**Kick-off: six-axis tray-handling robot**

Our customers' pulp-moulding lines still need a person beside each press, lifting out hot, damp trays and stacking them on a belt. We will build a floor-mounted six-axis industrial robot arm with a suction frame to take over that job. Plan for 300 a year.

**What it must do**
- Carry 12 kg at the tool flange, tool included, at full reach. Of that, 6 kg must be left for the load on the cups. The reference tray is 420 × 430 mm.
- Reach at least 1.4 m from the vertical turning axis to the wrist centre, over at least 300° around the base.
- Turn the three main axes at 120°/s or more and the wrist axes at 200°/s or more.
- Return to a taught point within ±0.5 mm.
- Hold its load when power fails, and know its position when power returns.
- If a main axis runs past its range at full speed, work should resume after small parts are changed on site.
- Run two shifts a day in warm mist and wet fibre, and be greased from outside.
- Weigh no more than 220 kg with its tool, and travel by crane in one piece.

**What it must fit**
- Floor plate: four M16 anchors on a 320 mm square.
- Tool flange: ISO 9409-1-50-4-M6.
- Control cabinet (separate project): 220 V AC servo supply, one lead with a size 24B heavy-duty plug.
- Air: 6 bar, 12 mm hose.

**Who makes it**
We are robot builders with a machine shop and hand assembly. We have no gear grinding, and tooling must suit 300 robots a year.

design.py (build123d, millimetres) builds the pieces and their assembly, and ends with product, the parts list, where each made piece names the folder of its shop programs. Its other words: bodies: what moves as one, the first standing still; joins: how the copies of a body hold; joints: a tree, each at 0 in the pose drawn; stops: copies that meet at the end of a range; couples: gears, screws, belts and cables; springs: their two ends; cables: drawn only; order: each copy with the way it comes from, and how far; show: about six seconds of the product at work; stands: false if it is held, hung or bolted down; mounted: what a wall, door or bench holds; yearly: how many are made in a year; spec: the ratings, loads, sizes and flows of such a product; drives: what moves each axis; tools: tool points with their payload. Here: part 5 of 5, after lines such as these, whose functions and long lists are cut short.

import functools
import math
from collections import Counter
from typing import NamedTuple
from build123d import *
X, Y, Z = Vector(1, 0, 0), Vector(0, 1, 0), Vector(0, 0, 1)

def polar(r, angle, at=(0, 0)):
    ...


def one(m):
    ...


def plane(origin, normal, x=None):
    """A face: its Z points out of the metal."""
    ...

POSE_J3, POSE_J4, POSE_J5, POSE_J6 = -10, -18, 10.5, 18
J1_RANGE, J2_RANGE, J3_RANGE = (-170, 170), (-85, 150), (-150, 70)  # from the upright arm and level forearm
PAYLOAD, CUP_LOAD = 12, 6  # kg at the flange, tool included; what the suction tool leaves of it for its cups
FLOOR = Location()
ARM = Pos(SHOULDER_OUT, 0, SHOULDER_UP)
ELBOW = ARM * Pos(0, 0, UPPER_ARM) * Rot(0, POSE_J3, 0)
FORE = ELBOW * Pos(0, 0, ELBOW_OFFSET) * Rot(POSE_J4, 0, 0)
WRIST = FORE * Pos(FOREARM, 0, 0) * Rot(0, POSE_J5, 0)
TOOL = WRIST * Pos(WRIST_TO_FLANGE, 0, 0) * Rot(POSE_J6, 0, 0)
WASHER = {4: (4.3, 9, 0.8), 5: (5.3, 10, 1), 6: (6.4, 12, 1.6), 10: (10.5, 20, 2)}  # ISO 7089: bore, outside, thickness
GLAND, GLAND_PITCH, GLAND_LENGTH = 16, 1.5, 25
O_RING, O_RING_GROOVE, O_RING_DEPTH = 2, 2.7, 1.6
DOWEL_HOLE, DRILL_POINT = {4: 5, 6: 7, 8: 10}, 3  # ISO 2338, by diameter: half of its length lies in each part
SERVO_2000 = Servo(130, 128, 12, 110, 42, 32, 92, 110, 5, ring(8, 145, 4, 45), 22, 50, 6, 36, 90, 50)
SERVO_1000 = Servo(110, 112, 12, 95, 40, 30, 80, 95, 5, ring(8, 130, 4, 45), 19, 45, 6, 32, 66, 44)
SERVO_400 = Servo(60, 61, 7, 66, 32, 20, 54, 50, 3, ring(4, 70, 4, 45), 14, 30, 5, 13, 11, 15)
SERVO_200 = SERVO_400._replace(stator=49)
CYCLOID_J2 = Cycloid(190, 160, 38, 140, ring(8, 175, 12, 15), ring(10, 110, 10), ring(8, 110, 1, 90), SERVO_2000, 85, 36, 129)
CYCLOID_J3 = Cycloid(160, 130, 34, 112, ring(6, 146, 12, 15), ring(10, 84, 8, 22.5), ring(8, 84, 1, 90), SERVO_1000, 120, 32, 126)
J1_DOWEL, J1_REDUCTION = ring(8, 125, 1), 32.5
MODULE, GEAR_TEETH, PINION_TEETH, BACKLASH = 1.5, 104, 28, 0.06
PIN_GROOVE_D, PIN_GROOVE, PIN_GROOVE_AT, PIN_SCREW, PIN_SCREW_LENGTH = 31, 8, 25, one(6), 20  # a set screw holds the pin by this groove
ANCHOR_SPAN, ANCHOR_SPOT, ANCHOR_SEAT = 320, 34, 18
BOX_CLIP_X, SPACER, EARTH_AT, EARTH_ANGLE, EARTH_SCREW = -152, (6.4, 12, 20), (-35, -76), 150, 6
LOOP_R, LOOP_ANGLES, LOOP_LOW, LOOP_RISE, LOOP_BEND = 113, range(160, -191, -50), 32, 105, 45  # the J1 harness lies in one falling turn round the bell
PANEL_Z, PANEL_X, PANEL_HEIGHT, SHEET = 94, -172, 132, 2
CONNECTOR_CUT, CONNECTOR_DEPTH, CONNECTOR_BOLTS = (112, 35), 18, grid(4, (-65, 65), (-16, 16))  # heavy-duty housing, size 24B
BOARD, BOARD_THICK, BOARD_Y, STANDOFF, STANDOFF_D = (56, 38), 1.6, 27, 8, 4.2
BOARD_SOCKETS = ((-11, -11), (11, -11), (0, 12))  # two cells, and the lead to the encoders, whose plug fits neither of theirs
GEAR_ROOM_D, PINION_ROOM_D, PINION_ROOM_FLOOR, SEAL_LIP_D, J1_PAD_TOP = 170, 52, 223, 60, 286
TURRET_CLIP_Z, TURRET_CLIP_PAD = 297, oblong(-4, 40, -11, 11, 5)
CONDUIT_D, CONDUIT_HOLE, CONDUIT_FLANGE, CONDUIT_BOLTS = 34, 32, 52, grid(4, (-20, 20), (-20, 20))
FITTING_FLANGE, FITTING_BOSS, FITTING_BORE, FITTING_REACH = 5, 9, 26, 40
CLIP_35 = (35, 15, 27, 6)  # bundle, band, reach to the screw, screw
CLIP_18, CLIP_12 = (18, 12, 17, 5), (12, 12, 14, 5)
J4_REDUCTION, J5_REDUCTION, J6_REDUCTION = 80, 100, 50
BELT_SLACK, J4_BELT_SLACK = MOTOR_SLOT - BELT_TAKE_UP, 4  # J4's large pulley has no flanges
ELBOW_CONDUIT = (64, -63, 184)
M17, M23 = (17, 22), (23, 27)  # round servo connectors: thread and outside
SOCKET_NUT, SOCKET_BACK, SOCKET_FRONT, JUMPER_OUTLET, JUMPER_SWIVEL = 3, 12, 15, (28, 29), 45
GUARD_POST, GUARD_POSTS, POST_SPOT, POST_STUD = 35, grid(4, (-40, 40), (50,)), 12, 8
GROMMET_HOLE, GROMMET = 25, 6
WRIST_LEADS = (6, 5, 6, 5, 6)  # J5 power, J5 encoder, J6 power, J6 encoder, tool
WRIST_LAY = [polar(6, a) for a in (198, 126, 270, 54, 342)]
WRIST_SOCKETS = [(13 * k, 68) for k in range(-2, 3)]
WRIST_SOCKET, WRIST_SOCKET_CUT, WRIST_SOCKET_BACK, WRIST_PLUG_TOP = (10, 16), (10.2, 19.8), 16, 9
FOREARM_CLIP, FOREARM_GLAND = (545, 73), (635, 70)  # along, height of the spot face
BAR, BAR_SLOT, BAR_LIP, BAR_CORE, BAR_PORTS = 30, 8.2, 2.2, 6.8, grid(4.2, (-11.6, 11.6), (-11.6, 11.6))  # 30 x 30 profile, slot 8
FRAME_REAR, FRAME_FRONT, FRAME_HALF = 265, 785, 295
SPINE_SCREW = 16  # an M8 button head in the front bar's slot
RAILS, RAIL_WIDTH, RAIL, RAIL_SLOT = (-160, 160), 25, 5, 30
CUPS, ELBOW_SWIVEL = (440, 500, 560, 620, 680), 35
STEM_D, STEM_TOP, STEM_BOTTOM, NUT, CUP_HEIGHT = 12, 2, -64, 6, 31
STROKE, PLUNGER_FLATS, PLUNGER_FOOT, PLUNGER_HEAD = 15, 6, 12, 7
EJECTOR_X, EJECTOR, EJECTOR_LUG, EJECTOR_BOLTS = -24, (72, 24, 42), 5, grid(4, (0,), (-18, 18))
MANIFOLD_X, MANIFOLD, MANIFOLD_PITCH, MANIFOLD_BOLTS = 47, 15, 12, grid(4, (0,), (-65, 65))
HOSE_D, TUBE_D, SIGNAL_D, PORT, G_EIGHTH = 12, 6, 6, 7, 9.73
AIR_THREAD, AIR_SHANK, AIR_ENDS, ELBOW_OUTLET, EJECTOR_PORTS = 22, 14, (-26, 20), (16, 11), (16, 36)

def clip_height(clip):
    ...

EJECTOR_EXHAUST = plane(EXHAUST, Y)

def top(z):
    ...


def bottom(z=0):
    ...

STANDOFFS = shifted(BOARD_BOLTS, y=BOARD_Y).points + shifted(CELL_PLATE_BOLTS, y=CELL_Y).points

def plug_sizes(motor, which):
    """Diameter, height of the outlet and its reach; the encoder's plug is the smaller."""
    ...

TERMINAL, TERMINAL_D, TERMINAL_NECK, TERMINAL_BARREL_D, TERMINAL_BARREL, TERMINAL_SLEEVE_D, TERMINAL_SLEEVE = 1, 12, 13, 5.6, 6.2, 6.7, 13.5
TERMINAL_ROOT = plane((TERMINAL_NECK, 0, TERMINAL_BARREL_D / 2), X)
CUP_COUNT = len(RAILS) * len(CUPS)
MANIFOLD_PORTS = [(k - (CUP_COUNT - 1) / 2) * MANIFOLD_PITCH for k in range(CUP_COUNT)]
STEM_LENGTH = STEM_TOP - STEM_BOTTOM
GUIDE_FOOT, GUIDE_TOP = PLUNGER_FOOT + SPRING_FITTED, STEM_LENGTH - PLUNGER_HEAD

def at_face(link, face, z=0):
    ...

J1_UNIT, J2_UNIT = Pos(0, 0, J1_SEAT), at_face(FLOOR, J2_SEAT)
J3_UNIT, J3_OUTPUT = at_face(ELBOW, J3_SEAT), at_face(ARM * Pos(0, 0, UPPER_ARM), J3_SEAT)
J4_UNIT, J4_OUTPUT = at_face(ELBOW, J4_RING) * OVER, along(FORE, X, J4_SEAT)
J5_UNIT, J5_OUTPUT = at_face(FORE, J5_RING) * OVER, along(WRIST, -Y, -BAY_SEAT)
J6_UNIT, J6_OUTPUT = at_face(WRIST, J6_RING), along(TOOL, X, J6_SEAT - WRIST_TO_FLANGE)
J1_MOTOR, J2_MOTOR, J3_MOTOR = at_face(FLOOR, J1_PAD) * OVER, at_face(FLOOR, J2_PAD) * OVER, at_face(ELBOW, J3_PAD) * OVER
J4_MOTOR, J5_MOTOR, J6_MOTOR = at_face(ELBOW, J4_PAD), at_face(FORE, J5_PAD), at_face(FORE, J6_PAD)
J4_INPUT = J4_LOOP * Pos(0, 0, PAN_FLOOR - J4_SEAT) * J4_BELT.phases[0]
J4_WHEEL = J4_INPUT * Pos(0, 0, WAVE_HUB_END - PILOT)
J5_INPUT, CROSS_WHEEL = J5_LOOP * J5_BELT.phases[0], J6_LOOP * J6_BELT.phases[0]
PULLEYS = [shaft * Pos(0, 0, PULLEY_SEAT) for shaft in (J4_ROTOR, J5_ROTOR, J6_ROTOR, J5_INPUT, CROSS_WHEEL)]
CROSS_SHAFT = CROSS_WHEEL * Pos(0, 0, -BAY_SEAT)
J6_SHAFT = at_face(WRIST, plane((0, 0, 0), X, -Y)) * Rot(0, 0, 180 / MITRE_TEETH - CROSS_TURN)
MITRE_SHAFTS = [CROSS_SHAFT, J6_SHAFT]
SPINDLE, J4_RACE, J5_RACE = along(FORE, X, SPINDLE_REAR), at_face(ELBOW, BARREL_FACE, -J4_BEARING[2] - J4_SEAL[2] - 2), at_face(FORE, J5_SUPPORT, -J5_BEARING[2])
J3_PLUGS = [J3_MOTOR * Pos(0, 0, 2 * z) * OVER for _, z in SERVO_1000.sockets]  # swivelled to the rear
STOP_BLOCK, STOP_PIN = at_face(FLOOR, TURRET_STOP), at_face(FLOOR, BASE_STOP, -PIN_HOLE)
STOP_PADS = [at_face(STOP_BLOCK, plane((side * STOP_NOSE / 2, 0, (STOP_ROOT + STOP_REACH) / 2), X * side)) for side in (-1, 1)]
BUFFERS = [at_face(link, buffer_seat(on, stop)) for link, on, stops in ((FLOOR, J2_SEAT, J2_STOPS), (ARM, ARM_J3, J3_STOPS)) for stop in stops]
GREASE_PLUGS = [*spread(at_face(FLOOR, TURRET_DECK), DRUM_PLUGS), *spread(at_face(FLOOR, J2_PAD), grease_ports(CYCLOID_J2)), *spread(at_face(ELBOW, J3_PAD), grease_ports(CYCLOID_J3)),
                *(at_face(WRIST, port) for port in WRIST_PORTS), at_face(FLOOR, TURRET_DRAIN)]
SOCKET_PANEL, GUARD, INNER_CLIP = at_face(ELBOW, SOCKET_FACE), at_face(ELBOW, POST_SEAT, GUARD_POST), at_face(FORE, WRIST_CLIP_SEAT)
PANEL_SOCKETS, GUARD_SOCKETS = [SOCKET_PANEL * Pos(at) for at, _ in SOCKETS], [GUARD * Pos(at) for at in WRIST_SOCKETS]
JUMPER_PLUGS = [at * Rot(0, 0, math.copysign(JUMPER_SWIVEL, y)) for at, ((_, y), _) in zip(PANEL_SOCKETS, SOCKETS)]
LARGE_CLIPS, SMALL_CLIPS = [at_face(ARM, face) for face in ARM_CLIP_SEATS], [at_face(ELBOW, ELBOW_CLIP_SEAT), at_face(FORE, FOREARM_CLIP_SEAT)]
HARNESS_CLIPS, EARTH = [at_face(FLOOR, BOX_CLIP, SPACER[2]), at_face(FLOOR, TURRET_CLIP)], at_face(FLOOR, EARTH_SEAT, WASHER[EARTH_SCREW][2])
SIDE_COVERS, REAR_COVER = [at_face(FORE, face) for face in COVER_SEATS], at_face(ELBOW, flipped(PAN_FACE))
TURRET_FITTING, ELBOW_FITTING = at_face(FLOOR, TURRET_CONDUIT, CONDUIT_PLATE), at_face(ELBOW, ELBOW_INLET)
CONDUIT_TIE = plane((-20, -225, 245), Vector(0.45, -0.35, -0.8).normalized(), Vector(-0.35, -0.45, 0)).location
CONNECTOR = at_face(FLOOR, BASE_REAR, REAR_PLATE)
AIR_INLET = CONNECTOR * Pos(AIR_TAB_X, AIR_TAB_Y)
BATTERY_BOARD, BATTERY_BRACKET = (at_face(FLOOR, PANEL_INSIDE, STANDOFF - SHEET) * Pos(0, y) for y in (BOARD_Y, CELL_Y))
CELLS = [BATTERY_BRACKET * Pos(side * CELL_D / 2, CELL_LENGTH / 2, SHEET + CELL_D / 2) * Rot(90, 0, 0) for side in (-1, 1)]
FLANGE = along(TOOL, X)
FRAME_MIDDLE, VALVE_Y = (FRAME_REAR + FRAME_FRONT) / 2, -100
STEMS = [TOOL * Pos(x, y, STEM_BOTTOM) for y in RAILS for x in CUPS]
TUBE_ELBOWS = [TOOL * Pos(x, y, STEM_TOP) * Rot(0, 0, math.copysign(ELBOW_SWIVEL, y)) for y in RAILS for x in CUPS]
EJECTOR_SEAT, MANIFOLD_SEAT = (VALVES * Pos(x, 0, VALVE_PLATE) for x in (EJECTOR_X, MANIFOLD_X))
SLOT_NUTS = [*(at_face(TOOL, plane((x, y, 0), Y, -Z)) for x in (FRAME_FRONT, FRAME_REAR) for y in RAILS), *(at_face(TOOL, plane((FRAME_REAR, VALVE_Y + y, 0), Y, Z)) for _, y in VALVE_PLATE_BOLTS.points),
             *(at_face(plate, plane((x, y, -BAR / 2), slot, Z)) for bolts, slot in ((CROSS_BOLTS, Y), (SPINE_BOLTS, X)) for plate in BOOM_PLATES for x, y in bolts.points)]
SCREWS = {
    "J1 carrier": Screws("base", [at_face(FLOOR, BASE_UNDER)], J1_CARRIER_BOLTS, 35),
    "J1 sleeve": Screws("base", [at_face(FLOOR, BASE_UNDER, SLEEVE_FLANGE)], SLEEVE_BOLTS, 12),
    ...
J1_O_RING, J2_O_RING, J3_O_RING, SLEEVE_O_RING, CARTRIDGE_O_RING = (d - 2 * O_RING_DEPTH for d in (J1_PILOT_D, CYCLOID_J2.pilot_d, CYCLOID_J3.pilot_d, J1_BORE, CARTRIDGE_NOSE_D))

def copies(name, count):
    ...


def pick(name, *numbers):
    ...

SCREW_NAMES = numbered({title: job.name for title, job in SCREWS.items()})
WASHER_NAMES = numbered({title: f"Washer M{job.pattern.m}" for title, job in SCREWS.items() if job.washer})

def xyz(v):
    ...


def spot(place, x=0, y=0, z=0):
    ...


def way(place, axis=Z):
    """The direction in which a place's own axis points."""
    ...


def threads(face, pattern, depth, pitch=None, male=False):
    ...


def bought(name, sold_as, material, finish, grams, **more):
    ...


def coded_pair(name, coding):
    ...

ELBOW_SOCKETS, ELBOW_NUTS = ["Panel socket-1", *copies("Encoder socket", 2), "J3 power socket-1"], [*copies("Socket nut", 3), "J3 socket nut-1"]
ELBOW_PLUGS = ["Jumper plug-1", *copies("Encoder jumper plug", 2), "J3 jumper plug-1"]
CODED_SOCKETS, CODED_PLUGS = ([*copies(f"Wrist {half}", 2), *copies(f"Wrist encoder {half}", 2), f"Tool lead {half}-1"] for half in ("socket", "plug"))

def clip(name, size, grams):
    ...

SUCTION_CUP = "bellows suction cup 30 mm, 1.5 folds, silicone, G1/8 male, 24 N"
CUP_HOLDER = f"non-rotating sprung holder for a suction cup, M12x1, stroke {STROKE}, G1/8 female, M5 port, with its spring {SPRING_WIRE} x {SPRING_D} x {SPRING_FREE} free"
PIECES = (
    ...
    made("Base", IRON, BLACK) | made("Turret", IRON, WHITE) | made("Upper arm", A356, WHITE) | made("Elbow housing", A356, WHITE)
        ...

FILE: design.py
    | bought("Jumper plug", "angled round servo plug with coupling nut M17x1, keyed, 7 poles, 14 A 630 V, screened, IP67", "zinc", "#2a2b2e paint", 50, threads=threads(top(SOCKET_FRONT), one(M17[0]), 8, 1))
    | bought("Encoder jumper plug", "angled round signal plug with coupling nut M17x1, keyed, 12 poles, 3 A 60 V, screened, IP67", "zinc", "#2a2b2e paint", 50, threads=threads(top(SOCKET_FRONT), one(M17[0]), 8, 1))
    | bought("J3 jumper plug", "angled round servo plug with coupling nut M23x1, keyed, 6 poles for 2.5 mm2, 28 A 630 V, screened, IP67", "zinc", "#2a2b2e paint", 90, threads=threads(top(SOCKET_FRONT), one(M23[0]), 8, 1))
    | coded_pair("Wrist", "A") | coded_pair("Wrist encoder", "B") | coded_pair("Tool lead", "C")
    | bought("Grommet", f"split clamping grommet for a {GROMMET_HOLE} mm hole and five leads", "TPE", "black rubber", 6)
    | bought("Guard post", f"hexagon spacer M4 x {GUARD_POST}, male and female, steel", "steel", "zinc steel", 11,
             threads=threads(Plane.XY, one(GUARD_POSTS.m), POST_STUD, male=True) + threads(top(GUARD_POST), one(GUARD_POSTS.m), POST_STUD + 2))
    | clip("Conduit clip", CLIP_35, 26) | clip("Harness clip", CLIP_35, 26) | clip("Wrist clip", CLIP_18, 12) | clip("Hose clip", CLIP_12, 9)
    | bought("Slot nut", "slide-in slot nut, slot 8, M6", "steel", "zinc steel", 8, threads=threads(plane((BAR / 2 - 0.7, 0, 0), X), one(6), 6.8))
    | bought("Cup stem", CUP_HOLDER, "brass", "nickel", 14, threads=threads(top(GUIDE_TOP), one(STEM_D), GUIDE_TOP - GUIDE_FOOT, 1, True)) | bought("Cup spring", CUP_HOLDER, "spring steel", "steel", 1)
    | bought("Cup plunger", CUP_HOLDER, "steel", "steel", 20, threads=threads(bottom(), one(G_EIGHTH), 9, 0.907) + threads(top(STEM_LENGTH), one(5), 6))
    | bought("Cup fitting", SUCTION_CUP, "aluminium", "aluminium", 4, threads=threads(top(7.5), one(G_EIGHTH), 7.5, 0.907, True)) | bought("Suction cup", SUCTION_CUP, "silicone", "#d9d6cf rubber", 5)
    | bought("Tube elbow", "push-in elbow M5 for 6 mm tube", "brass", "nickel", 7, threads=threads(Plane.XY, one(5), 4, male=True))
    | bought("Ejector", "compact vacuum ejector 6 bar, 90 l/min, with normally open 24 V 2 W solenoid valve and vacuum switch", "PBT-GF30", "#2b2d31 plastic", 190, threads=threads(EJECTOR_EXHAUST, one(G_EIGHTH), PORT + 2, 0.907))
    | bought("Silencer", "open silencer G1/8 for a vacuum ejector", "PA6", "#2b2d31 plastic", 15, threads=threads(Plane.XY, one(G_EIGHTH), PORT, 0.907, True))
    | bought("Manifold", "push-in manifold, one 8 mm inlet and ten 6 mm outlets", "aluminium", "aluminium", 95)
    | bought("Pulp tray", "moulded pulp tray", "card", "#a07c62 paint", 250, prop=True)

    | {name: {"bought": f"ORING {bore:g}x{O_RING}"} for name, bore in (("J1 O-ring", J1_O_RING), ("J2 O-ring", J2_O_RING), ("J3 O-ring", J3_O_RING), ("Sleeve O-ring", SLEEVE_O_RING),
                                                                      ("Cartridge O-ring", CARTRIDGE_O_RING), ("2 kW O-ring", SERVO_2000.pilot_d), ("1 kW O-ring", SERVO_1000.pilot_d))}
    | {name: {"bought": f"ISO2338 {d}x{2 * DOWEL_HOLE[d]}"} for name, d in (("Wrist dowel", 4), ("Dowel", 6), ("Link dowel", 8))}
    | {"Standoff": {"bought": "STANDOFF M3x8"}, "Gland": {"bought": "GLAND M16", "finish": "black plastic"}, "Stem nut": {"bought": "ISO4035 M12x1"},
       "Pulley set screw": {"bought": "ISO4026 M4x5"}, "Gear set screw": {"bought": "ISO4026 M4x5"}, "Spine screw": {"bought": f"ISO7380 M8x{SPINE_SCREW}", "finish": "blackened steel"},
       "Pin set screw": {"bought": f"ISO4026 M{PIN_SCREW.m}x{PIN_SCREW_LENGTH}"},
       "Earth washer": {"bought": f"ISO7089 M{EARTH_SCREW}"},
       "Shaft bearing inner ring": {"bought": "BEARING 6902"}, "Shaft bearing outer ring": {"bought": "BEARING 6902"}}  # sealed, 2RS; balls and seals are not drawn
    | {f"Washer M{m}": {"bought": f"ISO7089 M{m}"} for m in WASHER}
    | {job.name: {"bought": f"ISO4762 M{job.pattern.m}x{job.length}", "finish": "blackened steel"} for job in SCREWS.values()})

# ---- What moves as one


def housing(size, k):
    """All of a motor that stands still."""
    return [f"{size} {part}-{k}" for part in ("stator", "brake", "encoder")]


def plugs(size, k):
    return [f"{size} power plug-{k}", f"{size} encoder plug-{k}"]


def pulley_parts(k):
    return [f"Pulley-{k}", *pick("Pulley set screw", 2 * k - 1, 2 * k)]


def shaft_parts(k):
    return [f"{name}-{k}" for name in ("Mitre shaft", "Mitre gear", "Shim", "Gear set screw", "Gear key", "Drive key")] + pick("Shaft bearing inner ring", 2 * k - 1, 2 * k)


def each_cup(*names):
    return [copy for name in names for copy in copies(name, CUP_COUNT)]


# A bearing's balls are listed with its inner ring, though they run at half its speed; a belt with the link that carries its pulleys
CUP_BODIES = [f"cup {k + 1}" for k in range(CUP_COUNT)]
BODIES = {
    "base": ["Base-1"],
    "turret": ["Turret-1", "J1 reducer case-1", "J1 O-ring-1", "J1 seal-1", "Stop block-1", *copies("Stop pad", 2), "Harness clip-2", "J2 reducer case-1", "J2 O-ring-1", "Conduit plate-1", "Conduit socket-1", "Straight conduit end-1",
               "Conduit tie-1", *copies("Buffer", 2), *pick("Grease plug", 1, 2, 3, 4, 9), *copies("2 kW O-ring", 2), *housing("2 kW", 1), *plugs("2 kW", 1), *housing("2 kW", 2), *plugs("2 kW", 2)],
    "J1 input": ["J1 reducer input-1", "Centre gear-1"],
    "J1 rotor": ["2 kW rotor-1", "J1 pinion-1", "End washer-1"],
    "J2 rotor": ["2 kW rotor-2", "J2 reducer input-1"],
    "upper arm": ["Upper arm-1", "J2 reducer output-1", "J3 reducer output-1", *pick("Link dowel", 2, 3), *copies("J3 buffer", 2), *copies("Conduit clip", 2)],
    "elbow": ["Elbow housing-1", "Back cover-1", "J3 reducer case-1", "J3 O-ring-1", "1 kW O-ring-1", "Conduit socket-2", "Straight conduit end-2", "Hose clip-1", "Motor plate-1", "J4 belt-1", "J4 reducer ring-1", "J4 bearing outer ring-1",
              "J4 seal-1", *pick("Grease plug", 5, 6), *housing("1 kW", 1), *plugs("1 kW", 1), *housing("400 W", 1), *plugs("400 W", 1), "Socket plate-1", "Pulley guard-1", "Grommet-1", *copies("Guard post", 2),
              *ELBOW_SOCKETS, *ELBOW_NUTS, *ELBOW_PLUGS, *CODED_SOCKETS, *CODED_PLUGS],
    "J3 rotor": ["1 kW rotor-1", "J3 reducer input-1"],
    "J4 input": ["J4 wave generator-1", "J4 pulley-1"],
    "J4 rotor": ["400 W rotor-1", *pulley_parts(1)],
    "forearm": ["Forearm-1", "J4 spindle-1", "J4 liner-1", "J4 reducer output-1", "J4 bearing inner ring-1", "J4 bearing balls-1", "J5 reducer ring-1", "J5 bearing outer ring-1", "J5 belt-1", "J6 belt-1", "Hose clip-2", "Gland-1", "Zero plug-1",
                "Wrist clip-1", "Dowel-3", "Wrist dowel-1", *copies("Side cover", 2), *pick("Motor plate", 2, 3), *housing("400 W", 2), *plugs("400 W", 2), *housing("200 W", 1), *plugs("200 W", 1)],
    "J5 input": ["J5 wave generator-1", *pulley_parts(4)],
    "J5 rotor": ["400 W rotor-2", *pulley_parts(2)],
    "wrist": ["Wrist housing-1", "J5 reducer output-1", "J5 bearing inner ring-1", "J5 bearing balls-1", "J6 reducer ring-1", "J6 seal-1", *pick("Grease plug", 7, 8), *copies("Cartridge", 2), *copies("Circlip", 2), *copies("Shaft bearing outer ring", 4),
              *copies("Cartridge O-ring", 2), *copies("Shaft seal", 2), "Wrist dowel-2"],
    "J6 input": ["J6 wave generator-1", *shaft_parts(2)],
    "cross shaft": [*shaft_parts(1), *pulley_parts(5)],
    "J6 rotor": ["200 W rotor-1", *pulley_parts(3)],
    "tool": ["Tool flange-1", "J6 reducer output-1", "Wrist dowel-3", *copies("Dowel", 2), "Tool adapter-1", "Boom-1", *copies("Boom plate", 2), "Spine-1", "Spine screw-1", "Rear bar-1", "Front bar-1", "Valve plate-1", "Ejector-1", "Silencer-1", "Manifold-1",
             *copies("Side bar", 2), *copies("Corner block", 4), *copies("Slot nut", len(SLOT_NUTS)), *copies("Cup rail", len(RAILS)), *copies("Stem nut", 2 * CUP_COUNT), *each_cup("Cup stem", "Cup spring"), "Pulp tray-1"],
    **{body: [f"{name}-{k}" for name in ("Cup plunger", "Cup fitting", "Suction cup", "Tube elbow")] for k, body in enumerate(CUP_BODIES, 1)}}
for title, job in SCREWS.items():
    BODIES[job.body] += SCREW_NAMES[title] + WASHER_NAMES.get(title, [])

# Seals, standoffs and dowels are drawn at nominal size; their tolerances give the interference
JOINS = [
    *([standoff, "Battery panel-1", "press"] for standoff in copies("Standoff", len(STANDOFFS))),
    *([tie, held, "tie"] for tie in copies("Cable tie", 2) for held in ("Battery bracket-1", "Cell-1", "Cell-2")),
    ["J1 seal-1", "Turret-1", "press"], ["J4 seal-1", "Elbow housing-1", "press"], ["J6 seal-1", "Wrist housing-1", "press"], *([f"Shaft seal-{k}", f"Cartridge-{k}", "press"] for k in (1, 2)),
    ["J4 liner-1", "J4 spindle-1", "press"], *([bush, "J1 sleeve-1", join] for bush in copies("Sleeve bush", 2) for join in ("press", "snap")),
    ["Dowel-1", "Tool flange-1", "press"], ["Dowel-2", "Tool adapter-1", "press"], ["Dowel-3", "J4 spindle-1", "press"], ["Link dowel-1", "J1 reducer carrier-1", "press"],
    *([f"Link dowel-{k}", f"J{k} reducer output-1", "press"] for k in (2, 3)), *([f"Wrist dowel-{k}", f"J{k + 3} reducer output-1", "press"] for k in (1, 2, 3)),
    ["Zero plug-1", "Forearm-1", "press"], ["Grommet-1", "Pulley guard-1", "snap"], *([socket, "Pulley guard-1", "snap"] for socket in CODED_SOCKETS),
    # The reducers' crossed rollers locate J4 and J5. Each support bearing has one ring pressed; the other slides, so that it floats and the joint comes apart.
    ["J4 bearing outer ring-1", "Elbow housing-1", "press"], ["J5 bearing inner ring-1", "Cartridge-1", "press"],
    *([f"Shaft bearing inner ring-{k}", f"Mitre shaft-{(k + 1) // 2}", "press"] for k in (1, 2, 3, 4)),
    *([f"Circlip-{k}", f"Cartridge-{k}", "snap"] for k in (1, 2)), *([pad, "Stop block-1", "glue"] for pad in copies("Stop pad", 2)),
    # Each plug is pushed on and locked by its coupling nut, its latch or two small screws
    *([plug, socket, "snap"] for plug, socket in zip(CODED_PLUGS, CODED_SOCKETS)),
    *([plug, socket, "press"] for size, count in (("2 kW", 2), ("1 kW", 1), ("400 W", 2), ("200 W", 1)) for k in range(1, count + 1) for plug, socket in zip(plugs(size, k), housing(size, k)[::2]))]


def hinge(name, parent, child, place, axis=Z, limits=None, pose=0):
    """Limits count from the upright arm and level forearm."""
    joint = {"name": name, "type": "hinge", "on": parent, "moves": child, "at": spot(place), "axis": way(place, axis)}
    return joint | ({"range": [limit - pose for limit in limits]} if limits else {})


# The ranges are the controller's. The hard stops of J1, J2 and J3 stand just beyond them, so they are not listed as stops
JOINTS = [
    hinge("J1", "base", "turret", J1_UNIT, Z, J1_RANGE),
    hinge("J2", "turret", "upper arm", J2_UNIT, -Z, J2_RANGE),
    hinge("J3", "upper arm", "elbow", J3_UNIT, -Z, J3_RANGE, POSE_J3),
    hinge("J4", "elbow", "forearm", J4_UNIT, Z, (-170, 170), POSE_J4),
    hinge("J5", "forearm", "wrist", WRIST, Y, (-125, 125), POSE_J5),
    hinge("J6", "wrist", "tool", J6_UNIT, Z, (-360, 360), POSE_J6),
    *({"name": body, "type": "slide", "on": "tool", "moves": body, "at": spot(at, z=GUIDE_FOOT), "axis": way(TOOL), "range": [0, STROKE]} for body, at in zip(CUP_BODIES, STEMS)),
    *(hinge(body, parent, body, place, axis) for body, parent, place, axis in (
        ("J1 input", "turret", J1_UNIT, Z), ("J1 rotor", "turret", J1_MOTOR, -Z), ("J2 rotor", "turret", J2_MOTOR, -Z), ("J3 rotor", "elbow", J3_MOTOR, -Z),
        ("J4 input", "elbow", J4_INPUT, -Z), ("J4 rotor", "elbow", J4_MOTOR, -Z), ("J5 input", "forearm", J5_INPUT, Z), ("J5 rotor", "forearm", J5_MOTOR, Z),
        ("J6 input", "wrist", J6_SHAFT, Z), ("cross shaft", "wrist", CROSS_SHAFT, Z), ("J6 rotor", "forearm", J6_MOTOR, Z)))]

COUPLES = [
    {"follows": "J1 input", "drive": "J1", "ratio": -J1_REDUCTION, "between": ["J1 reducer input-1", "J1 reducer carrier-1"], "unit": True},
    {"follows": "J1 rotor", "drive": "J1 input", "ratio": -GEAR_TEETH / PINION_TEETH, "between": ["J1 pinion-1", "Centre gear-1"]},
    {"follows": "J2 rotor", "drive": "J2", "ratio": CYCLOID_J2.ratio, "between": ["J2 reducer input-1", "J2 reducer output-1"], "unit": True},
    {"follows": "J3 rotor", "drive": "J3", "ratio": -CYCLOID_J3.ratio, "between": ["J3 reducer input-1", "J3 reducer output-1"], "unit": True},
    {"follows": "J4 input", "drive": "J4", "ratio": -J4_REDUCTION, "between": ["J4 wave generator-1", "J4 reducer output-1"], "unit": True},
    {"follows": "J4 rotor", "drive": "J4 input", "between": ["Pulley-1", "J4 pulley-1"], "belt": "J4 belt-1"},
    {"follows": "J5 input", "drive": "J5", "ratio": -J5_REDUCTION, "between": ["J5 wave generator-1", "J5 reducer output-1"], "unit": True},
    {"follows": "J5 rotor", "drive": "J5 input", "between": ["Pulley-2", "Pulley-4"], "belt": "J5 belt-1"},
    {"follows": "J6 input", "drive": "J6", "ratio": -J6_REDUCTION, "between": ["J6 wave generator-1", "J6 reducer output-1"], "unit": True},
    {"follows": "cross shaft", "drive": "J6 input", "ratio": -1, "between": ["Mitre gear-1", "Mitre gear-2"]},
    # The J6 motor also turns by J5's angle, which the controller adds; this couple gives only J6's share
    {"follows": "J6 rotor", "drive": "cross shaft", "between": ["Pulley-3", "Pulley-5"], "belt": "J6 belt-1"}]


def drive(joint, size, k, rated, peak, speed, **more):
    return {"joint": joint, "by": [f"{size} stator-{k}", f"{size} rotor-{k}"], "rated": rated, "peak": peak, "speed": speed, "brake": True, **more}


# ---- Order of assembly


def put(names, place=FLOOR, axis=Z, travel=60, **more):
    """These copies come along an axis of that place."""
    return {"put": [names] if isinstance(names, str) else names, "from": way(place, axis), "travel": travel, **more}


def screw(title, travel=0):
    """One step for each side from which a job's washers come, and then its screws."""
    job, sides = SCREWS[title], {}
    for kind, names in enumerate((WASHER_NAMES.get(title, []), SCREW_NAMES[title])):
        for name, place in zip(names, job.seats):
            sides.setdefault((kind, *way(place)), []).append(name)
    return [{"put": names, "from": side, "travel": travel or job.length + 40} for (_, *side), names in sides.items()]


def group(name, first, *steps):
    return {"group": name, "steps": [{"put": [first] if isinstance(first, str) else first}, *steps]}


def motor(size, k):
    return [*housing(size, k), f"{size} rotor-{k}"]


def plug_in(size, k, place):
    return put(plugs(size, k), place, X, 30)


def fit_pulley(k):
    return [put(f"Pulley-{k}", PULLEYS[k - 1], Z, 40), *(put(name, PULLEYS[k - 1], axis, 20) for name, axis in zip(pulley_parts(k)[1:], (X, Y)))]


def belt_motor(joint, size, k, plate, place, slack, plugged=True):
    """A small motor gets its plate and pulley on the bench. Its belt goes on with the plate slid in; then the plate is drawn out and screwed down."""
    parts = [*motor(size, k), f"Motor plate-{plate}", *SCREW_NAMES[f"{joint} motor"], *pulley_parts(plate), *plugs(size, k) * plugged]
    return [group(f"{joint} drive", motor(size, k), put(f"Motor plate-{plate}", place), *screw(f"{joint} motor"), *fit_pulley(plate), *[plug_in(size, k, place)] * plugged),
            put(f"@{joint} drive", place, Z, 190), put(f"{joint} belt-1", place, aside=dict.fromkeys(parts, way(place, -slack * X))), *screw(f"{joint} plate")]


def cartridge_steps(k):
    shaft, rings = MITRE_SHAFTS[k - 1], [pick("Shaft bearing inner ring", n) + pick("Shaft bearing outer ring", n) for n in (2 * k - 1, 2 * k)]
    support = [put(race("J5"), shaft, -Z)] if k == 1 else []
    return [group(f"shaft {k}", f"Mitre shaft-{k}", put(rings[0], shaft, -Z), put(rings[1], shaft)),
            group(f"cartridge {k}", f"Cartridge-{k}", *support, put(f"Cartridge O-ring-{k}", shaft, -Z, 30), put(f"@shaft {k}", shaft, Z, 80), put(f"Circlip-{k}", shaft, Z, 40), put(f"Shaft seal-{k}", shaft, Z, 40),
                  put(f"Drive key-{k}", shaft, X, 15), put(f"Shim-{k}", shaft, -Z, 30), put(f"Gear key-{k}", shaft, X, 15), put(f"Mitre gear-{k}", shaft, -Z, 30), put(f"Gear set screw-{k}", shaft, X, 20))]


def unit(joint, *parts):
    return [f"{joint} {part}-1" for part in parts]


def race(joint):
    return unit(joint, "bearing outer ring", "bearing inner ring", "bearing balls")


def wave_unit(joint):
    return unit(joint, "reducer ring", "reducer output", "wave generator")


ORDER = [
    {"put": ["Base-1"]}, put("Stop pin-1"), put("Pin set screw-1", FLOOR, X, 30),
    group("J1 reducer", unit("J1 reducer", "case", "carrier", "input"), put("Link dowel-1", FLOOR, -Z), put("J1 O-ring-1"), put("Centre gear-1"), *screw("centre gear")),
    group("stop", "Stop block-1", put("Stop pad-1", STOP_PADS[0], Z, 20), put("Stop pad-2", STOP_PADS[1], Z, 20)),
    group("turret", "Turret-1", put("J1 seal-1", FLOOR, -Z, 100), put("@J1 reducer", FLOOR, -Z, 120), *screw("J1 case"), put("@stop", STOP_BLOCK), *screw("turret stop")),
    group("sleeve", "J1 sleeve-1", put("Sleeve O-ring-1", travel=130), put("Sleeve bush-1", FLOOR, -Z), put("Sleeve bush-2")),
    put("@turret", travel=120), *screw("J1 carrier", 200), put("@sleeve", FLOOR, -Z, 300), *screw("J1 sleeve", 170), put(pick("Grease plug", 1, 2)), put("Grease plug-9", GREASE_PLUGS[-1]),
    put("Earth washer-1", FLOOR, -Z, 170), put(["Earth terminal-1", "Terminal sleeve-1"], FLOOR, -Z, 170), *screw("earth", 170),
    put("Spacer-1", HARNESS_CLIPS[0], Z, 200), put("Harness clip-1", HARNESS_CLIPS[0], Z, 200), *screw("box clip", 200), put("Harness clip-2", travel=130), *screw("turret clip", 130),
    group("J1 drive", motor("2 kW", 1), put("2 kW O-ring-1", J1_MOTOR), put("J1 pinion-1", J1_MOTOR), put("End washer-1", J1_MOTOR), *screw("pinion")),
    put("@J1 drive", travel=150), *screw("J1 motor", 220), plug_in("2 kW", 1, J1_MOTOR),
    group("J2 reducer", unit("J2 reducer", "case", "output"), put("J2 O-ring-1", J2_UNIT, -Z), put("Link dowel-2", J2_UNIT)), put("@J2 reducer", J2_UNIT, Z, 100), *screw("J2 case"),
    group("J2 drive", motor("2 kW", 2), put("2 kW O-ring-2", J2_MOTOR, Z, 80), put("J2 reducer input-1", J2_MOTOR, Z, 80), *screw("J2 input")),
    put("@J2 drive", J2_MOTOR, -Z, 150), *screw("J2 motor", 220), plug_in("2 kW", 2, J2_MOTOR), put(pick("Grease plug", 3, 4), J2_MOTOR, -Z),
    put("Buffer-1", BUFFERS[0]), put("Buffer-2", BUFFERS[1]), *screw("J2 buffers"),
    group("upper arm", "Upper arm-1", put("J3 buffer-1", BUFFERS[2]), put("J3 buffer-2", BUFFERS[3]), *screw("J3 buffers")), put("@upper arm", J2_UNIT), *screw("J2 hub", 130),
    group("J3 reducer", unit("J3 reducer", "case", "output"), put("J3 O-ring-1", J3_UNIT, -Z), put("Link dowel-3", J3_UNIT)),
    group("J3 drive", motor("1 kW", 1), put("1 kW O-ring-1", J3_MOTOR, Z, 80), put("J3 reducer input-1", J3_MOTOR, Z, 80), *screw("J3 input", 100)),
    group("elbow", "Elbow housing-1", put("@J3 reducer", J3_UNIT, Z, 100), *screw("J3 case"), put("@J3 drive", J3_MOTOR, -Z, 150), *screw("J3 motor", 220), plug_in("1 kW", 1, J3_MOTOR),
          put(pick("Grease plug", 5, 6), J3_MOTOR, -Z), put(race("J4"), J4_UNIT), put("J4 seal-1", J4_UNIT)),
    put("@elbow", J3_UNIT, -Z, 100), *screw("J3 hub", 130),
    *cartridge_steps(1), *cartridge_steps(2),
    # The J6 unit takes its dowel on the bench, with a collet round its output's rim.
    group("J6 reducer", unit("J6", "reducer output", "reducer ring", "wave generator"), put("Wrist dowel-3", J6_UNIT)),
    group("flange", "Tool flange-1", put("Dowel-1", FLANGE)),
    group("wrist", "Wrist housing-1", put("@cartridge 2", J6_UNIT, Z, 150), *screw("J6 cartridge", 130), put("@J6 reducer", J6_UNIT, Z, 100), *screw("J6 ring"),
          put("J6 seal-1", J6_UNIT), put("@flange", J6_UNIT), *screw("flange"), put("Grease plug-7", WRIST, -Z), put("Grease plug-8", WRIST, -Y)),
    group("J4 reducer", wave_unit("J4"), put("Wrist dowel-1", J4_UNIT)), group("J5 reducer", wave_unit("J5"), put("Wrist dowel-2", J5_UNIT)), group("spindle", "J4 spindle-1", put("Dowel-3", SPINDLE)),
    group("forearm", "Forearm-1", put("@wrist", FORE, X, 200), put("@J5 reducer", J5_UNIT, -Z), *screw("J5 ring"), *screw("J5 output"), put("@cartridge 1", J5_RACE, Z, 90), *screw("cross cartridge"),
          {"put": ["Wrist clip-1"], "path": [way(FORE, move) for move in (-10 * Y, -35 * Z, -130 * Y)]}, *screw("wrist clip", 150),
          *fit_pulley(4), *fit_pulley(5), *belt_motor("J5", "400 W", 2, 2, J5_MOTOR, BELT_SLACK), *belt_motor("J6", "200 W", 1, 3, J6_MOTOR, BELT_SLACK),
          put("@spindle", SPINDLE, -Z), *screw("spindle"), put("J4 liner-1", SPINDLE, -Z), put("Gland-1", FORE)),
    put("@forearm", J4_UNIT, Z, 200), put("@J4 reducer", J4_UNIT, -Z, 100), *screw("J4 ring"), *screw("J4 output"), put("J4 pulley-1", J4_WHEEL), *screw("J4 pulley"),
    *belt_motor("J4", "400 W", 1, 1, J4_MOTOR, J4_BELT_SLACK, False), plug_in("400 W", 1, J4_MOTOR),
    put("Conduit plate-1", TURRET_FITTING), *screw("conduit plate"), put("Conduit socket-1", TURRET_FITTING), *screw("turret fitting"), put("Straight conduit end-1", TURRET_FITTING),
    put("Conduit socket-2", ELBOW_FITTING), *screw("elbow fitting"), put("Straight conduit end-2", ELBOW_FITTING), {"put": ["Conduit tie-1"], "in_place": "tied"},
    group("sockets", "Socket plate-1", put(ELBOW_SOCKETS, SOCKET_PANEL, -Z), put(ELBOW_NUTS, SOCKET_PANEL)),
    put("@sockets", SOCKET_PANEL), *screw("socket plate"), put(ELBOW_PLUGS, SOCKET_PANEL, Z, 20),
    put(copies("Guard post", 2), GUARD), group("guard", "Pulley guard-1", put(CODED_SOCKETS, GUARD, -Z)), put("@guard", GUARD), *screw("guard"), put("Grommet-1", GUARD), put(CODED_PLUGS, GUARD),
    put(copies("Conduit clip", 2), J2_UNIT, Z, 90), *screw("arm clips", 90),
    group("connector plate", "Connector plate-1", put("Base connector-1", CONNECTOR), *screw("connector"), put("Air inlet-1", CONNECTOR), put("Panel nut-1", CONNECTOR, -Z)),
    put("@connector plate", CONNECTOR), *screw("connector plate"),
    group("batteries", "Battery panel-1", put(copies("Standoff", len(STANDOFFS)), BATTERY_BOARD), put("Battery board-1", BATTERY_BOARD), *screw("battery board"), put("Battery bracket-1", BATTERY_BOARD), *screw("battery bracket"),
          put("Cell-1", BATTERY_BOARD), put("Cell-2", BATTERY_BOARD), {"put": copies("Cable tie", 2), "in_place": "tied"}),
    put("@batteries", BATTERY_BOARD, -Z), *screw("battery panel"),
    # The covers, both plates of the base and the J4 motor's flange and plate go on over a bead of form-in-place sealant, which is not drawn
    put("Zero plug-1", J5_RACE), put("Back cover-1", REAR_COVER), *screw("back cover"), put("Side cover-1", SIDE_COVERS[0]), put("Side cover-2", SIDE_COVERS[1]), *screw("side covers"),
    put("Hose clip-1", ELBOW), *screw("elbow clip"), put("Hose clip-2", FORE), *screw("forearm clip"),
    group("adapter", "Tool adapter-1", put("Dowel-2", FLANGE)), put("@adapter", FLANGE), *screw("adapter"), put("Boom-1", FLANGE), *screw("boom", 260),
    group("spine", "Spine-1", put(copies("Slot nut", len(SLOT_NUTS))[10:], TOOL, -X, 130), put("Spine screw-1", FLANGE)),
    # The spine's screw slides in loose, and is tightened through the front bar.
    group("front bar", "Front bar-1", put(copies("Slot nut", 2), TOOL, Y, 500), put("@spine", TOOL, Y, 320)),
    group("frame", "Rear bar-1", put(copies("Slot nut", 10)[2:], TOOL, Y, 500), put(pick("Corner block", 1), TOOL, -Y), put(pick("Corner block", 4), TOOL, Y), put(copies("Side bar", 2), TOOL, X),
          put(pick("Corner block", 2, 3), TOOL, X), put("@front bar", TOOL), *screw("corners"), put(copies("Cup rail", len(RAILS)), TOOL, -Z), *screw("rails"),
          put("Boom plate-1", TOOL, -Z), put("Boom plate-2", TOOL), *screw("boom plates")),
    put("@frame", FLANGE), *screw("tongue"),
    group("cup stems", each_cup("Cup stem", "Cup plunger", "Cup spring"), put(each_cup("Stem nut"), TOOL)),
    put("@cup stems", TOOL, -Z), put(copies("Stem nut", 2 * CUP_COUNT)[CUP_COUNT:], TOOL), put(each_cup("Tube elbow"), TOOL), put(each_cup("Cup fitting", "Suction cup"), TOOL, -Z),
    put("Valve plate-1", TOOL), *screw("valve plate"), put("Ejector-1", TOOL), *screw("ejector"), put("Silencer-1", TOOL, Y), put("Manifold-1", TOOL), *screw("manifold"), put("Pulp tray-1", TOOL, -Z)]

# ---- Harness

LINKS = {"base": FLOOR, "turret": FLOOR, "upper arm": ARM, "elbow": ELBOW, "forearm": FORE, "wrist": WRIST, "tool": TOOL}
LEADS, CONDUIT, HOSE, EARTH_WIRE = "black rubber", "#141416 plastic", "#e9e7e0 plastic", "#8fb022 plastic"
BEND = 3.6  # diameters
# Diameter and place of each lead in the turret's clip: the four of J1 and J2, then those of the wrist, J4 and J3, which go on through the conduit
TURRET_LAY = [(10, polar(12, 54)), (6, polar(12, 95)), (10, polar(12, -29)), (6, polar(12, 12))]
ARM_LEADS, ARM_BUNDLE, ARM_BEND = (*WRIST_LEADS, 6, 5, 10, 6), polar(5, 208), 35
ARM_LAY = [polar(r, a) for r, a in ((8, 112), (8, 67), (8, 22), (8, -23), (8, -68), (8, 157), (8, 202), (0, 0), (8, 247))]


def via(link, *points, place=None):
    """Corners of a cable's way, on a link or on a piece of it."""
    return [(link, ((place or LINKS[link]) * Pos(point)).position) for point in points]


def laid(radius, corners):
    """Points and directions of a lead or bundle that bends round its corners."""
    ways = [(b - a).normalized() for (_, a), (_, b) in zip(corners, corners[1:])]
    through = [(*corners[0], ways[0])]
    for (link, at), arrive, leave in zip(corners[1:], ways, ways[1:]):
        run = radius * math.tan(math.radians(arrive.get_angle(leave)) / 2)
        through += [(link, at - arrive * run, arrive), (link, at + leave * run, leave)] if run > 0.5 else [(link, at, leave)]
    return [[link, xyz(at), xyz(heading)] for link, at, heading in (*through, (*corners[-1], ways[-1]))]


def held(link, point, heading, place=None):
    """A point that a cable passes on its free way."""
    return [[link, spot(place or LINKS[link], *point), way(place or LINKS[link], Vector(heading).normalized())]]


def cable(d, through, finish=LEADS):
    return {"d": d, "finish": finish, "through": through}


def lead(d, corners, finish=LEADS):
    return cable(d, laid(BEND * d, corners), finish)


def beside(through, offset):
    """The way of one lead of a bundle; offset is its place beside the bundle's first point."""
    moved, last = [], Vector(through[0][2])
    for link, at, heading in through:
        mitre = (last + Vector(heading)).normalized()
        offset, last = offset - mitre * (2 * offset.dot(mitre)), Vector(heading)
        moved.append([link, xyz(Vector(at) + offset), heading])
    return moved


def backward(through):
    return [[link, at, xyz(-Vector(heading))] for link, at, heading in through[::-1]]


def onward(d, through, run, corners):
    """A lead leaves its bundle: it runs straight on, and then round corners of its own."""
    link, at, heading = through[-1]
    return through[:-1] + laid(BEND * d, [(link, Vector(at)), (link, Vector(at) + Vector(heading) * run), *corners])


def into_plug(link, place, servo_size, which, run):
    (x, z), (_, rise, reach) = servo_size.sockets[which], plug_sizes(servo_size, which)
    return via(link, (x + rise, reach + run, z), (x + rise, reach, z), place=place)


def at_plug(link, place, servo_size, which):
    return laid(0, into_plug(link, place, servo_size, which, 1))[-1:]


def up_j1(place):
    """From the base connector through the clip in the box, round the bell and up the sleeve to this place in the turret's clip."""
    fall = (PANEL_Z - LOOP_LOW) / (len(LOOP_ANGLES) - 1)
    loop = [(*polar(LOOP_R, angle), PANEL_Z - k * fall) for k, angle in enumerate(LOOP_ANGLES)]
    corners = via("turret", (0, 0, TURRET_CLIP_Z)) + via("base", (0, 0, LOOP_RISE), *loop[::-1]) + via("base", CLIP_AXIS_35, place=HARNESS_CLIPS[0])
    through = beside(laid(LOOP_BEND, corners), Vector(place))
    u, v, _ = Plane(CONNECTOR).to_local_coords(Vector(through[-1][1]))
    return backward(through + held("base", (1.5 * u + 28, v, -CONNECTOR_DEPTH), Z, CONNECTOR))


def turret_lead(k, place, height, run):
    d, at = TURRET_LAY[k]
    return cable(d, onward(d, up_j1(at), height - TURRET_CLIP_Z, into_plug("turret", place, SERVO_2000, k % 2, run)))


def arm_lead(k):
    """Unbroken from the base connector, through the conduit, to its socket in the elbow."""
    d, place = ARM_LEADS[k], Vector(ARM_LAY[k])
    to_conduit = via("turret", (*ARM_BUNDLE, TURRET_CLIP_Z), (*ARM_BUNDLE, TURRET_CLIP_Z + 31)) + via("turret", (0, 0, -30), (0, 0, 0), place=TURRET_FITTING)
    through = up_j1(Vector(ARM_BUNDLE) + place)[:-1] + beside(laid(ARM_BEND, to_conduit) + CONDUIT_WAY[:-1], place) + held("elbow", (*ARM_LAY[k], FITTING_REACH), -Z, ELBOW_FITTING)
    if k < len(WRIST_LEADS):
        return cable(d, onward(d, through, FITTING_REACH + WRIST_SOCKETS[k][0] - ELBOW_CONDUIT[1], via("elbow", (0, 0, -WRIST_SOCKET_BACK), place=GUARD_SOCKETS[k])))
    return cable(d, onward(d, through, FITTING_REACH + 40 + place.Y / 2, via("elbow", (0, 0, -50), (0, 0, -SOCKET_BACK), place=PANEL_SOCKETS[k - len(WRIST_LEADS)])))


def down_j4(k, run, corners):
    """From its plug through the guard's grommet and the hollow J4 unit to the clip in the forearm, and on."""
    d, at = WRIST_LEADS[k], WRIST_LAY[k]
    bow = laid(BEND * d, via("elbow", (*WRIST_SOCKETS[k], WRIST_PLUG_TOP), (*WRIST_SOCKETS[k], WRIST_PLUG_TOP + 23), (*at, WRIST_PLUG_TOP + 23), (*at, 0), place=GUARD))
    bundle = laid(LOOP_BEND, via("elbow", (0, 0, 0), place=GUARD) + via("forearm", (260, 0, 0)) + via("forearm", (0, -115, clip_height(CLIP_18)), (0, 0, clip_height(CLIP_18)), place=INNER_CLIP))
    return onward(d, bow[:-1] + beside(bundle, Vector(way(GUARD, Vector(at)))), run, corners)


def jumper(k):
    reach, rise = JUMPER_OUTLET
    return held("elbow", (reach, 0, rise), X, JUMPER_PLUGS[k])


def under_j3(y):
    """The loop that the two leads of J3 share."""
    return (held("elbow", (84, y + 160, -39), (0, 0.3, -1)) + held("elbow", (68, y + 180, -135), (-0.3, 0.1, -1))
            + held("elbow", (-30, y + 175, -222), (-1, -0.15, 0)) + held("elbow", (-105, y + 150, -170), (-0.1, -0.3, 1)))


def cup_tube(k):
    """The tubes of a rail fan out from the manifold; the nearest cup takes the outermost port."""
    rail, cup = divmod(k, len(CUPS))
    port = MANIFOLD_PORTS[-1 - cup if rail else cup]
    start, x, y = held("tool", (MANIFOLD / 2 + PORT, port, MANIFOLD / 2), X, MANIFOLD_SEAT), FRAME_REAR + MANIFOLD_X + 45, VALVE_Y + port
    over_spine = held("tool", (x + (CUPS[cup] - x) / 3, 30, 38), (CUPS[cup] - x - 30, RAILS[rail] - y, 0)) if rail else []
    return cable(TUBE_D, start + over_spine + held(CUP_BODIES[k], (-ELBOW_OUTLET[0], 0, ELBOW_OUTLET[1]), X, TUBE_ELBOWS[k]), HOSE)


def over_wrist(lift):
    """The bow that hose and signal lead share."""
    return held("wrist", (-75, 165, 195 + lift), (0.8, 1, 0.3)) + held("wrist", (55, 180, 165 + lift), (1, -0.8, -0.5)) + held("tool", (95, 0, 62 + lift), (0.8, -1, -0.35))

def cell_lead(k):
    x, y = BOARD_SOCKETS[k]
    return cable(2, held("base", (x, y, BOARD_THICK + 7), Z, BATTERY_BOARD) + held("base", (x, y - 8, 17), -Y, BATTERY_BOARD) + held("base", (0, 3, 0), (0, -0.4, 1), CELLS[k]))


CLIP_AXIS_35, CLIP_AXIS_12 = (0, 0, clip_height(CLIP_35)), (0, 0, clip_height(CLIP_12))
# The bow at the elbow is 550 long: its radius stays over three diameters through J3's whole range.
CONDUIT_WAY = (held("turret", (0, 0, FITTING_REACH), Z, TURRET_FITTING) + held("turret", (0, 0, 0), Z, CONDUIT_TIE) + held("turret", (125, -245, 180), (1, 0.05, 0.25))
               + held("upper arm", CLIP_AXIS_35, Y, LARGE_CLIPS[0]) + held("upper arm", CLIP_AXIS_35, Y, LARGE_CLIPS[1]) + held("upper arm", (21, -222, 557), (0.3, -0.95, 0.2))
               + held("elbow", (75, -298, 75), (0.4, -0.06, 1)) + held("elbow", (79, -189, 194), (-0.3, 0.9, 0.03)) + held("elbow", (0, 0, FITTING_REACH), -Z, ELBOW_FITTING))

# Supply rails, all from the controller's cabinet through the base connector:
#   motor power  six servo drives on 3 x 220 V AC, 5 kVA; peak 33 A at J1 and J2, 17 A at J3, 8.4 A at J4 and J5, 5 A at J6; the stop button takes their torque off
#   brakes       24 V DC 4 A, one switched output a motor (0.9 A at J1 and J2, 0.7 A at J3, 0.3 A at J4 to J6); they close when it fails
#   encoders     5 V 0.15 A from each drive, data on RS-485; 3.6 V 0.3 mA from the battery board keeps the turn counts
#   tool         24 V DC 0.5 A; one output for the ejector's valve, one input for the vacuum switch
#   earth        a green and yellow core in each power lead, to the motor's frame; 6 mm2 from the connector to a screw of its own in the base
# The cabinet holds the main switch, a breaker for each drive and the fuses of the 24 V rails; each cell has its fuse on the battery board.
# Each drive has two screened torsion leads of its own. Motor and brake: 10 mm (4 x 2.5 + 2 x 0.75) at J1 to J3, 6 mm (4 x 0.5 + 2 x 0.25) at J4 to J6.
# Encoder: 6 mm at J1 to J3, 5 mm at J4 to J6. Valve and vacuum switch share a 6 mm lead. Every sheath ends inside a plug or socket.
# J1 twists the harness over 0.97 m between its two clips, 175 degrees a metre; J4 twists the wrist's leads over 0.51 m, 335 of the 360 that they are sold for.
# For a change of the J4 belt, the five wrist plugs are drawn and the guard is taken off.
# Power, encoder and tool connectors differ in their poles or their coding, so that no plug enters a socket of another voltage.
CABLES = [
    *(turret_lead(k, J1_MOTOR, J1_PAD_TOP - SERVO_2000.sockets[k][1], 50 - 10 * k) for k in (0, 1)), turret_lead(2, J2_MOTOR, 490, 60), turret_lead(3, J2_MOTOR, 470, 60),
    *(arm_lead(k) for k in range(len(ARM_LEADS))),
    cable(CONDUIT_D, CONDUIT_WAY, CONDUIT),
    cable(6, jumper(0) + at_plug("elbow", J4_MOTOR, SERVO_400, 0)), cable(5, jumper(1) + at_plug("elbow", J4_MOTOR, SERVO_400, 1)),
    cable(10, jumper(2) + under_j3(0) + at_plug("elbow", J3_PLUGS[0], SERVO_1000, 0)), cable(6, jumper(3) + under_j3(10)[:-1] + held("elbow", (-95, 195, -150), (0, 0.4, 1)) + at_plug("elbow", J3_PLUGS[1], SERVO_1000, 1)),
    cable(6, down_j4(0, 36, via("forearm", (569, -22, 48)) + into_plug("forearm", J5_MOTOR, SERVO_400, 0, 30))),
    cable(5, down_j4(1, 30, via("forearm", (563, -36, 38)) + into_plug("forearm", J5_MOTOR, SERVO_400, 1, 19))),
    cable(6, down_j4(2, 92, via("forearm", (625, -10, -45)) + into_plug("forearm", J6_MOTOR, SERVO_200, 0, 30))),
    cable(5, down_j4(3, 82, via("forearm", (615, 36, -45)) + into_plug("forearm", J6_MOTOR, SERVO_200, 1, 32))),
    cable(SIGNAL_D, down_j4(4, 45, via("forearm", (FOREARM_GLAND[0], 0, 36), (FOREARM_GLAND[0], 0, FOREARM_GLAND[1] + GLAND_LENGTH)))
          + over_wrist(12) + held("tool", (-12 - PORT, 0, EJECTOR_PORTS[1]), X, EJECTOR_SEAT), HOSE),
    cell_lead(0), cell_lead(1),
    # The battery lead's loop lets the panel be laid down beside the base with the cells still connected.
    lead(4, via("base", (*BOARD_SOCKETS[2], BOARD_THICK + 7), (*BOARD_SOCKETS[2], 148), place=BATTERY_BOARD) + via("base", (PANEL_X, 66, 40), (PANEL_X, -44, 40))
         + via("base", (48, -12, -60), (48, -12, -CONNECTOR_DEPTH), place=CONNECTOR)),
    lead(4.4, via("base", (0, 0, TERMINAL_BARREL), (0, 0, TERMINAL_SLEEVE + 35), place=at_face(EARTH, TERMINAL_ROOT)) + via("base", (-125, -45, 112)) + via("base", (48, 12, -50), (48, 12, -CONNECTOR_DEPTH), place=CONNECTOR), EARTH_WIRE),
    # The hose leaves the base under the conduit's sweep and rises outside it; it bows out to the left at J4 and at the wrist: slack for their whole ranges
    cable(HOSE_D, held("base", (0, 0, AIR_ENDS[1]), Z, AIR_INLET) + held("base", (-520, -114, 20), -X) + held("base", (-630, -20, 15), Y) + held("base", (-520, 75, 70), (0.85, 0.1, 0.5))
          + held("base", (-400, 75, 200), (0.4, 0, 0.9)) + held("base", (-325, 75, 560), (0.15, 0, 1)) + held("elbow", (-60, 15, 320), (0.85, 0, 0.5))
          + held("elbow", CLIP_AXIS_12, -Y, SMALL_CLIPS[0]) + held("forearm", (305, 80, 175), X) + held("forearm", CLIP_AXIS_12, -Y, SMALL_CLIPS[1])
          + over_wrist(0) + held("tool", (-EJECTOR[0] / 2 - PORT, 0, EJECTOR_PORTS[0]), X, EJECTOR_SEAT), HOSE),
    lead(TUBE_D + 2, via("tool", (EJECTOR[0] / 2 + PORT, 0, MANIFOLD / 2), place=EJECTOR_SEAT) + via("tool", (-MANIFOLD / 2 - PORT, 0, MANIFOLD / 2), place=MANIFOLD_SEAT), HOSE),
    *(cup_tube(k) for k in range(CUP_COUNT))]

product = {
    "name": "Six-axis handling robot with suction frame",
    "yearly": 300,
    "pieces": PIECES,
    "bodies": BODIES,
    "joins": JOINS,
    "joints": JOINTS,
    "couples": COUPLES,
    "stops": [{"joint": joint, "at": at, "between": pair} for joint, *pair in zip(CUP_BODIES, each_cup("Cup plunger"), each_cup("Cup stem")) for at in (0, STROKE)],
    "springs": [{"copy": name, "from": [body, spot(at, z=PLUNGER_FOOT)], "to": ["tool", spot(at, z=GUIDE_FOOT)]} for name, body, at in zip(each_cup("Cup spring"), CUP_BODIES, STEMS)],
    # Rated is the lesser of the reducer's rating and motor x ratio x efficiency (cycloidal 0.85, strain wave 0.7); peak is the drive's torque limit.
    # J4 reaches its speed at 4800 rpm, J5 at 3750, the others theirs at 3000.
    "drives": [drive("J1", "2 kW", 1, 490, 1225, 148), drive("J2", "2 kW", 2, 700, 1500, 139), drive("J3", "1 kW", 1, 340, 900, 142),
               drive("J4", "400 W", 1, 82, 178, 300), drive("J5", "400 W", 2, 87, 204, 225), drive("J6", "200 W", 1, 22, 56, 360, **{"with": "J5"})],
    # The wrist is rated for 12 kg with 80 N m and 6 kg m2 about J4 and J5. Wrist and suction tool take 36 N m, and 6 kg on the cups, 0.72 m out, take 42.
    # The suction frame is part of the 12 kg, but is counted besides them here
    "tools": [{"on": "Tool flange-1", "at": spot(FLANGE), "payload_kg": PAYLOAD}],
    "cables": CABLES,
    "order": ORDER,
    "show": [{"move": {"J2": 28, "J3": -5, "J5": -23}, "seconds": 1.2},
             {"move": {"J2": -10, "J3": 10, "J5": 0}, "seconds": 1},
             {"move": {"J1": 90, "J4": 18, "J6": -18}, "seconds": 1.5},
             {"move": {"J2": 45, "J3": 30, "J5": -75}, "seconds": 1.3},
             {"move": {"J1": -85, "J2": 0, "J3": 0, "J4": 0, "J5": 0, "J6": 0}, "seconds": 2},
             {"move": {"J1": 0}, "seconds": 1}],
    "stands": False,
    "mounted": ["Base-1"],
    "spec": {"grams": 175000, "volts": 220, "mates": [["Tool flange-1", "PCD 50"], ["Base-1", f"holes {ANCHOR_SPAN}"]],
             "loads": [{"on": "Tool flange-1", "newtons": 10 * PAYLOAD, "way": [0, 0, -1]},
                       *({"on": rail, "newtons": 10 * CUP_LOAD / len(RAILS), "way": [0, 0, -1]} for rail in copies("Cup rail", len(RAILS)))],
             "flows": [{"of": "air", "bar": 6, "in": spot(AIR_INLET, z=AIR_ENDS[0] + 2), "out": spot(AIR_INLET, z=AIR_ENDS[1] - 2), "bore": 6},
                       {"of": "air", "bar": 1, "in": spot(STEMS[0], 0, 0, 4 - CUP_HEIGHT), "out": spot(TUBE_ELBOWS[0], 2 - ELBOW_OUTLET[0], 0, ELBOW_OUTLET[1]), "bore": 2}]},
}
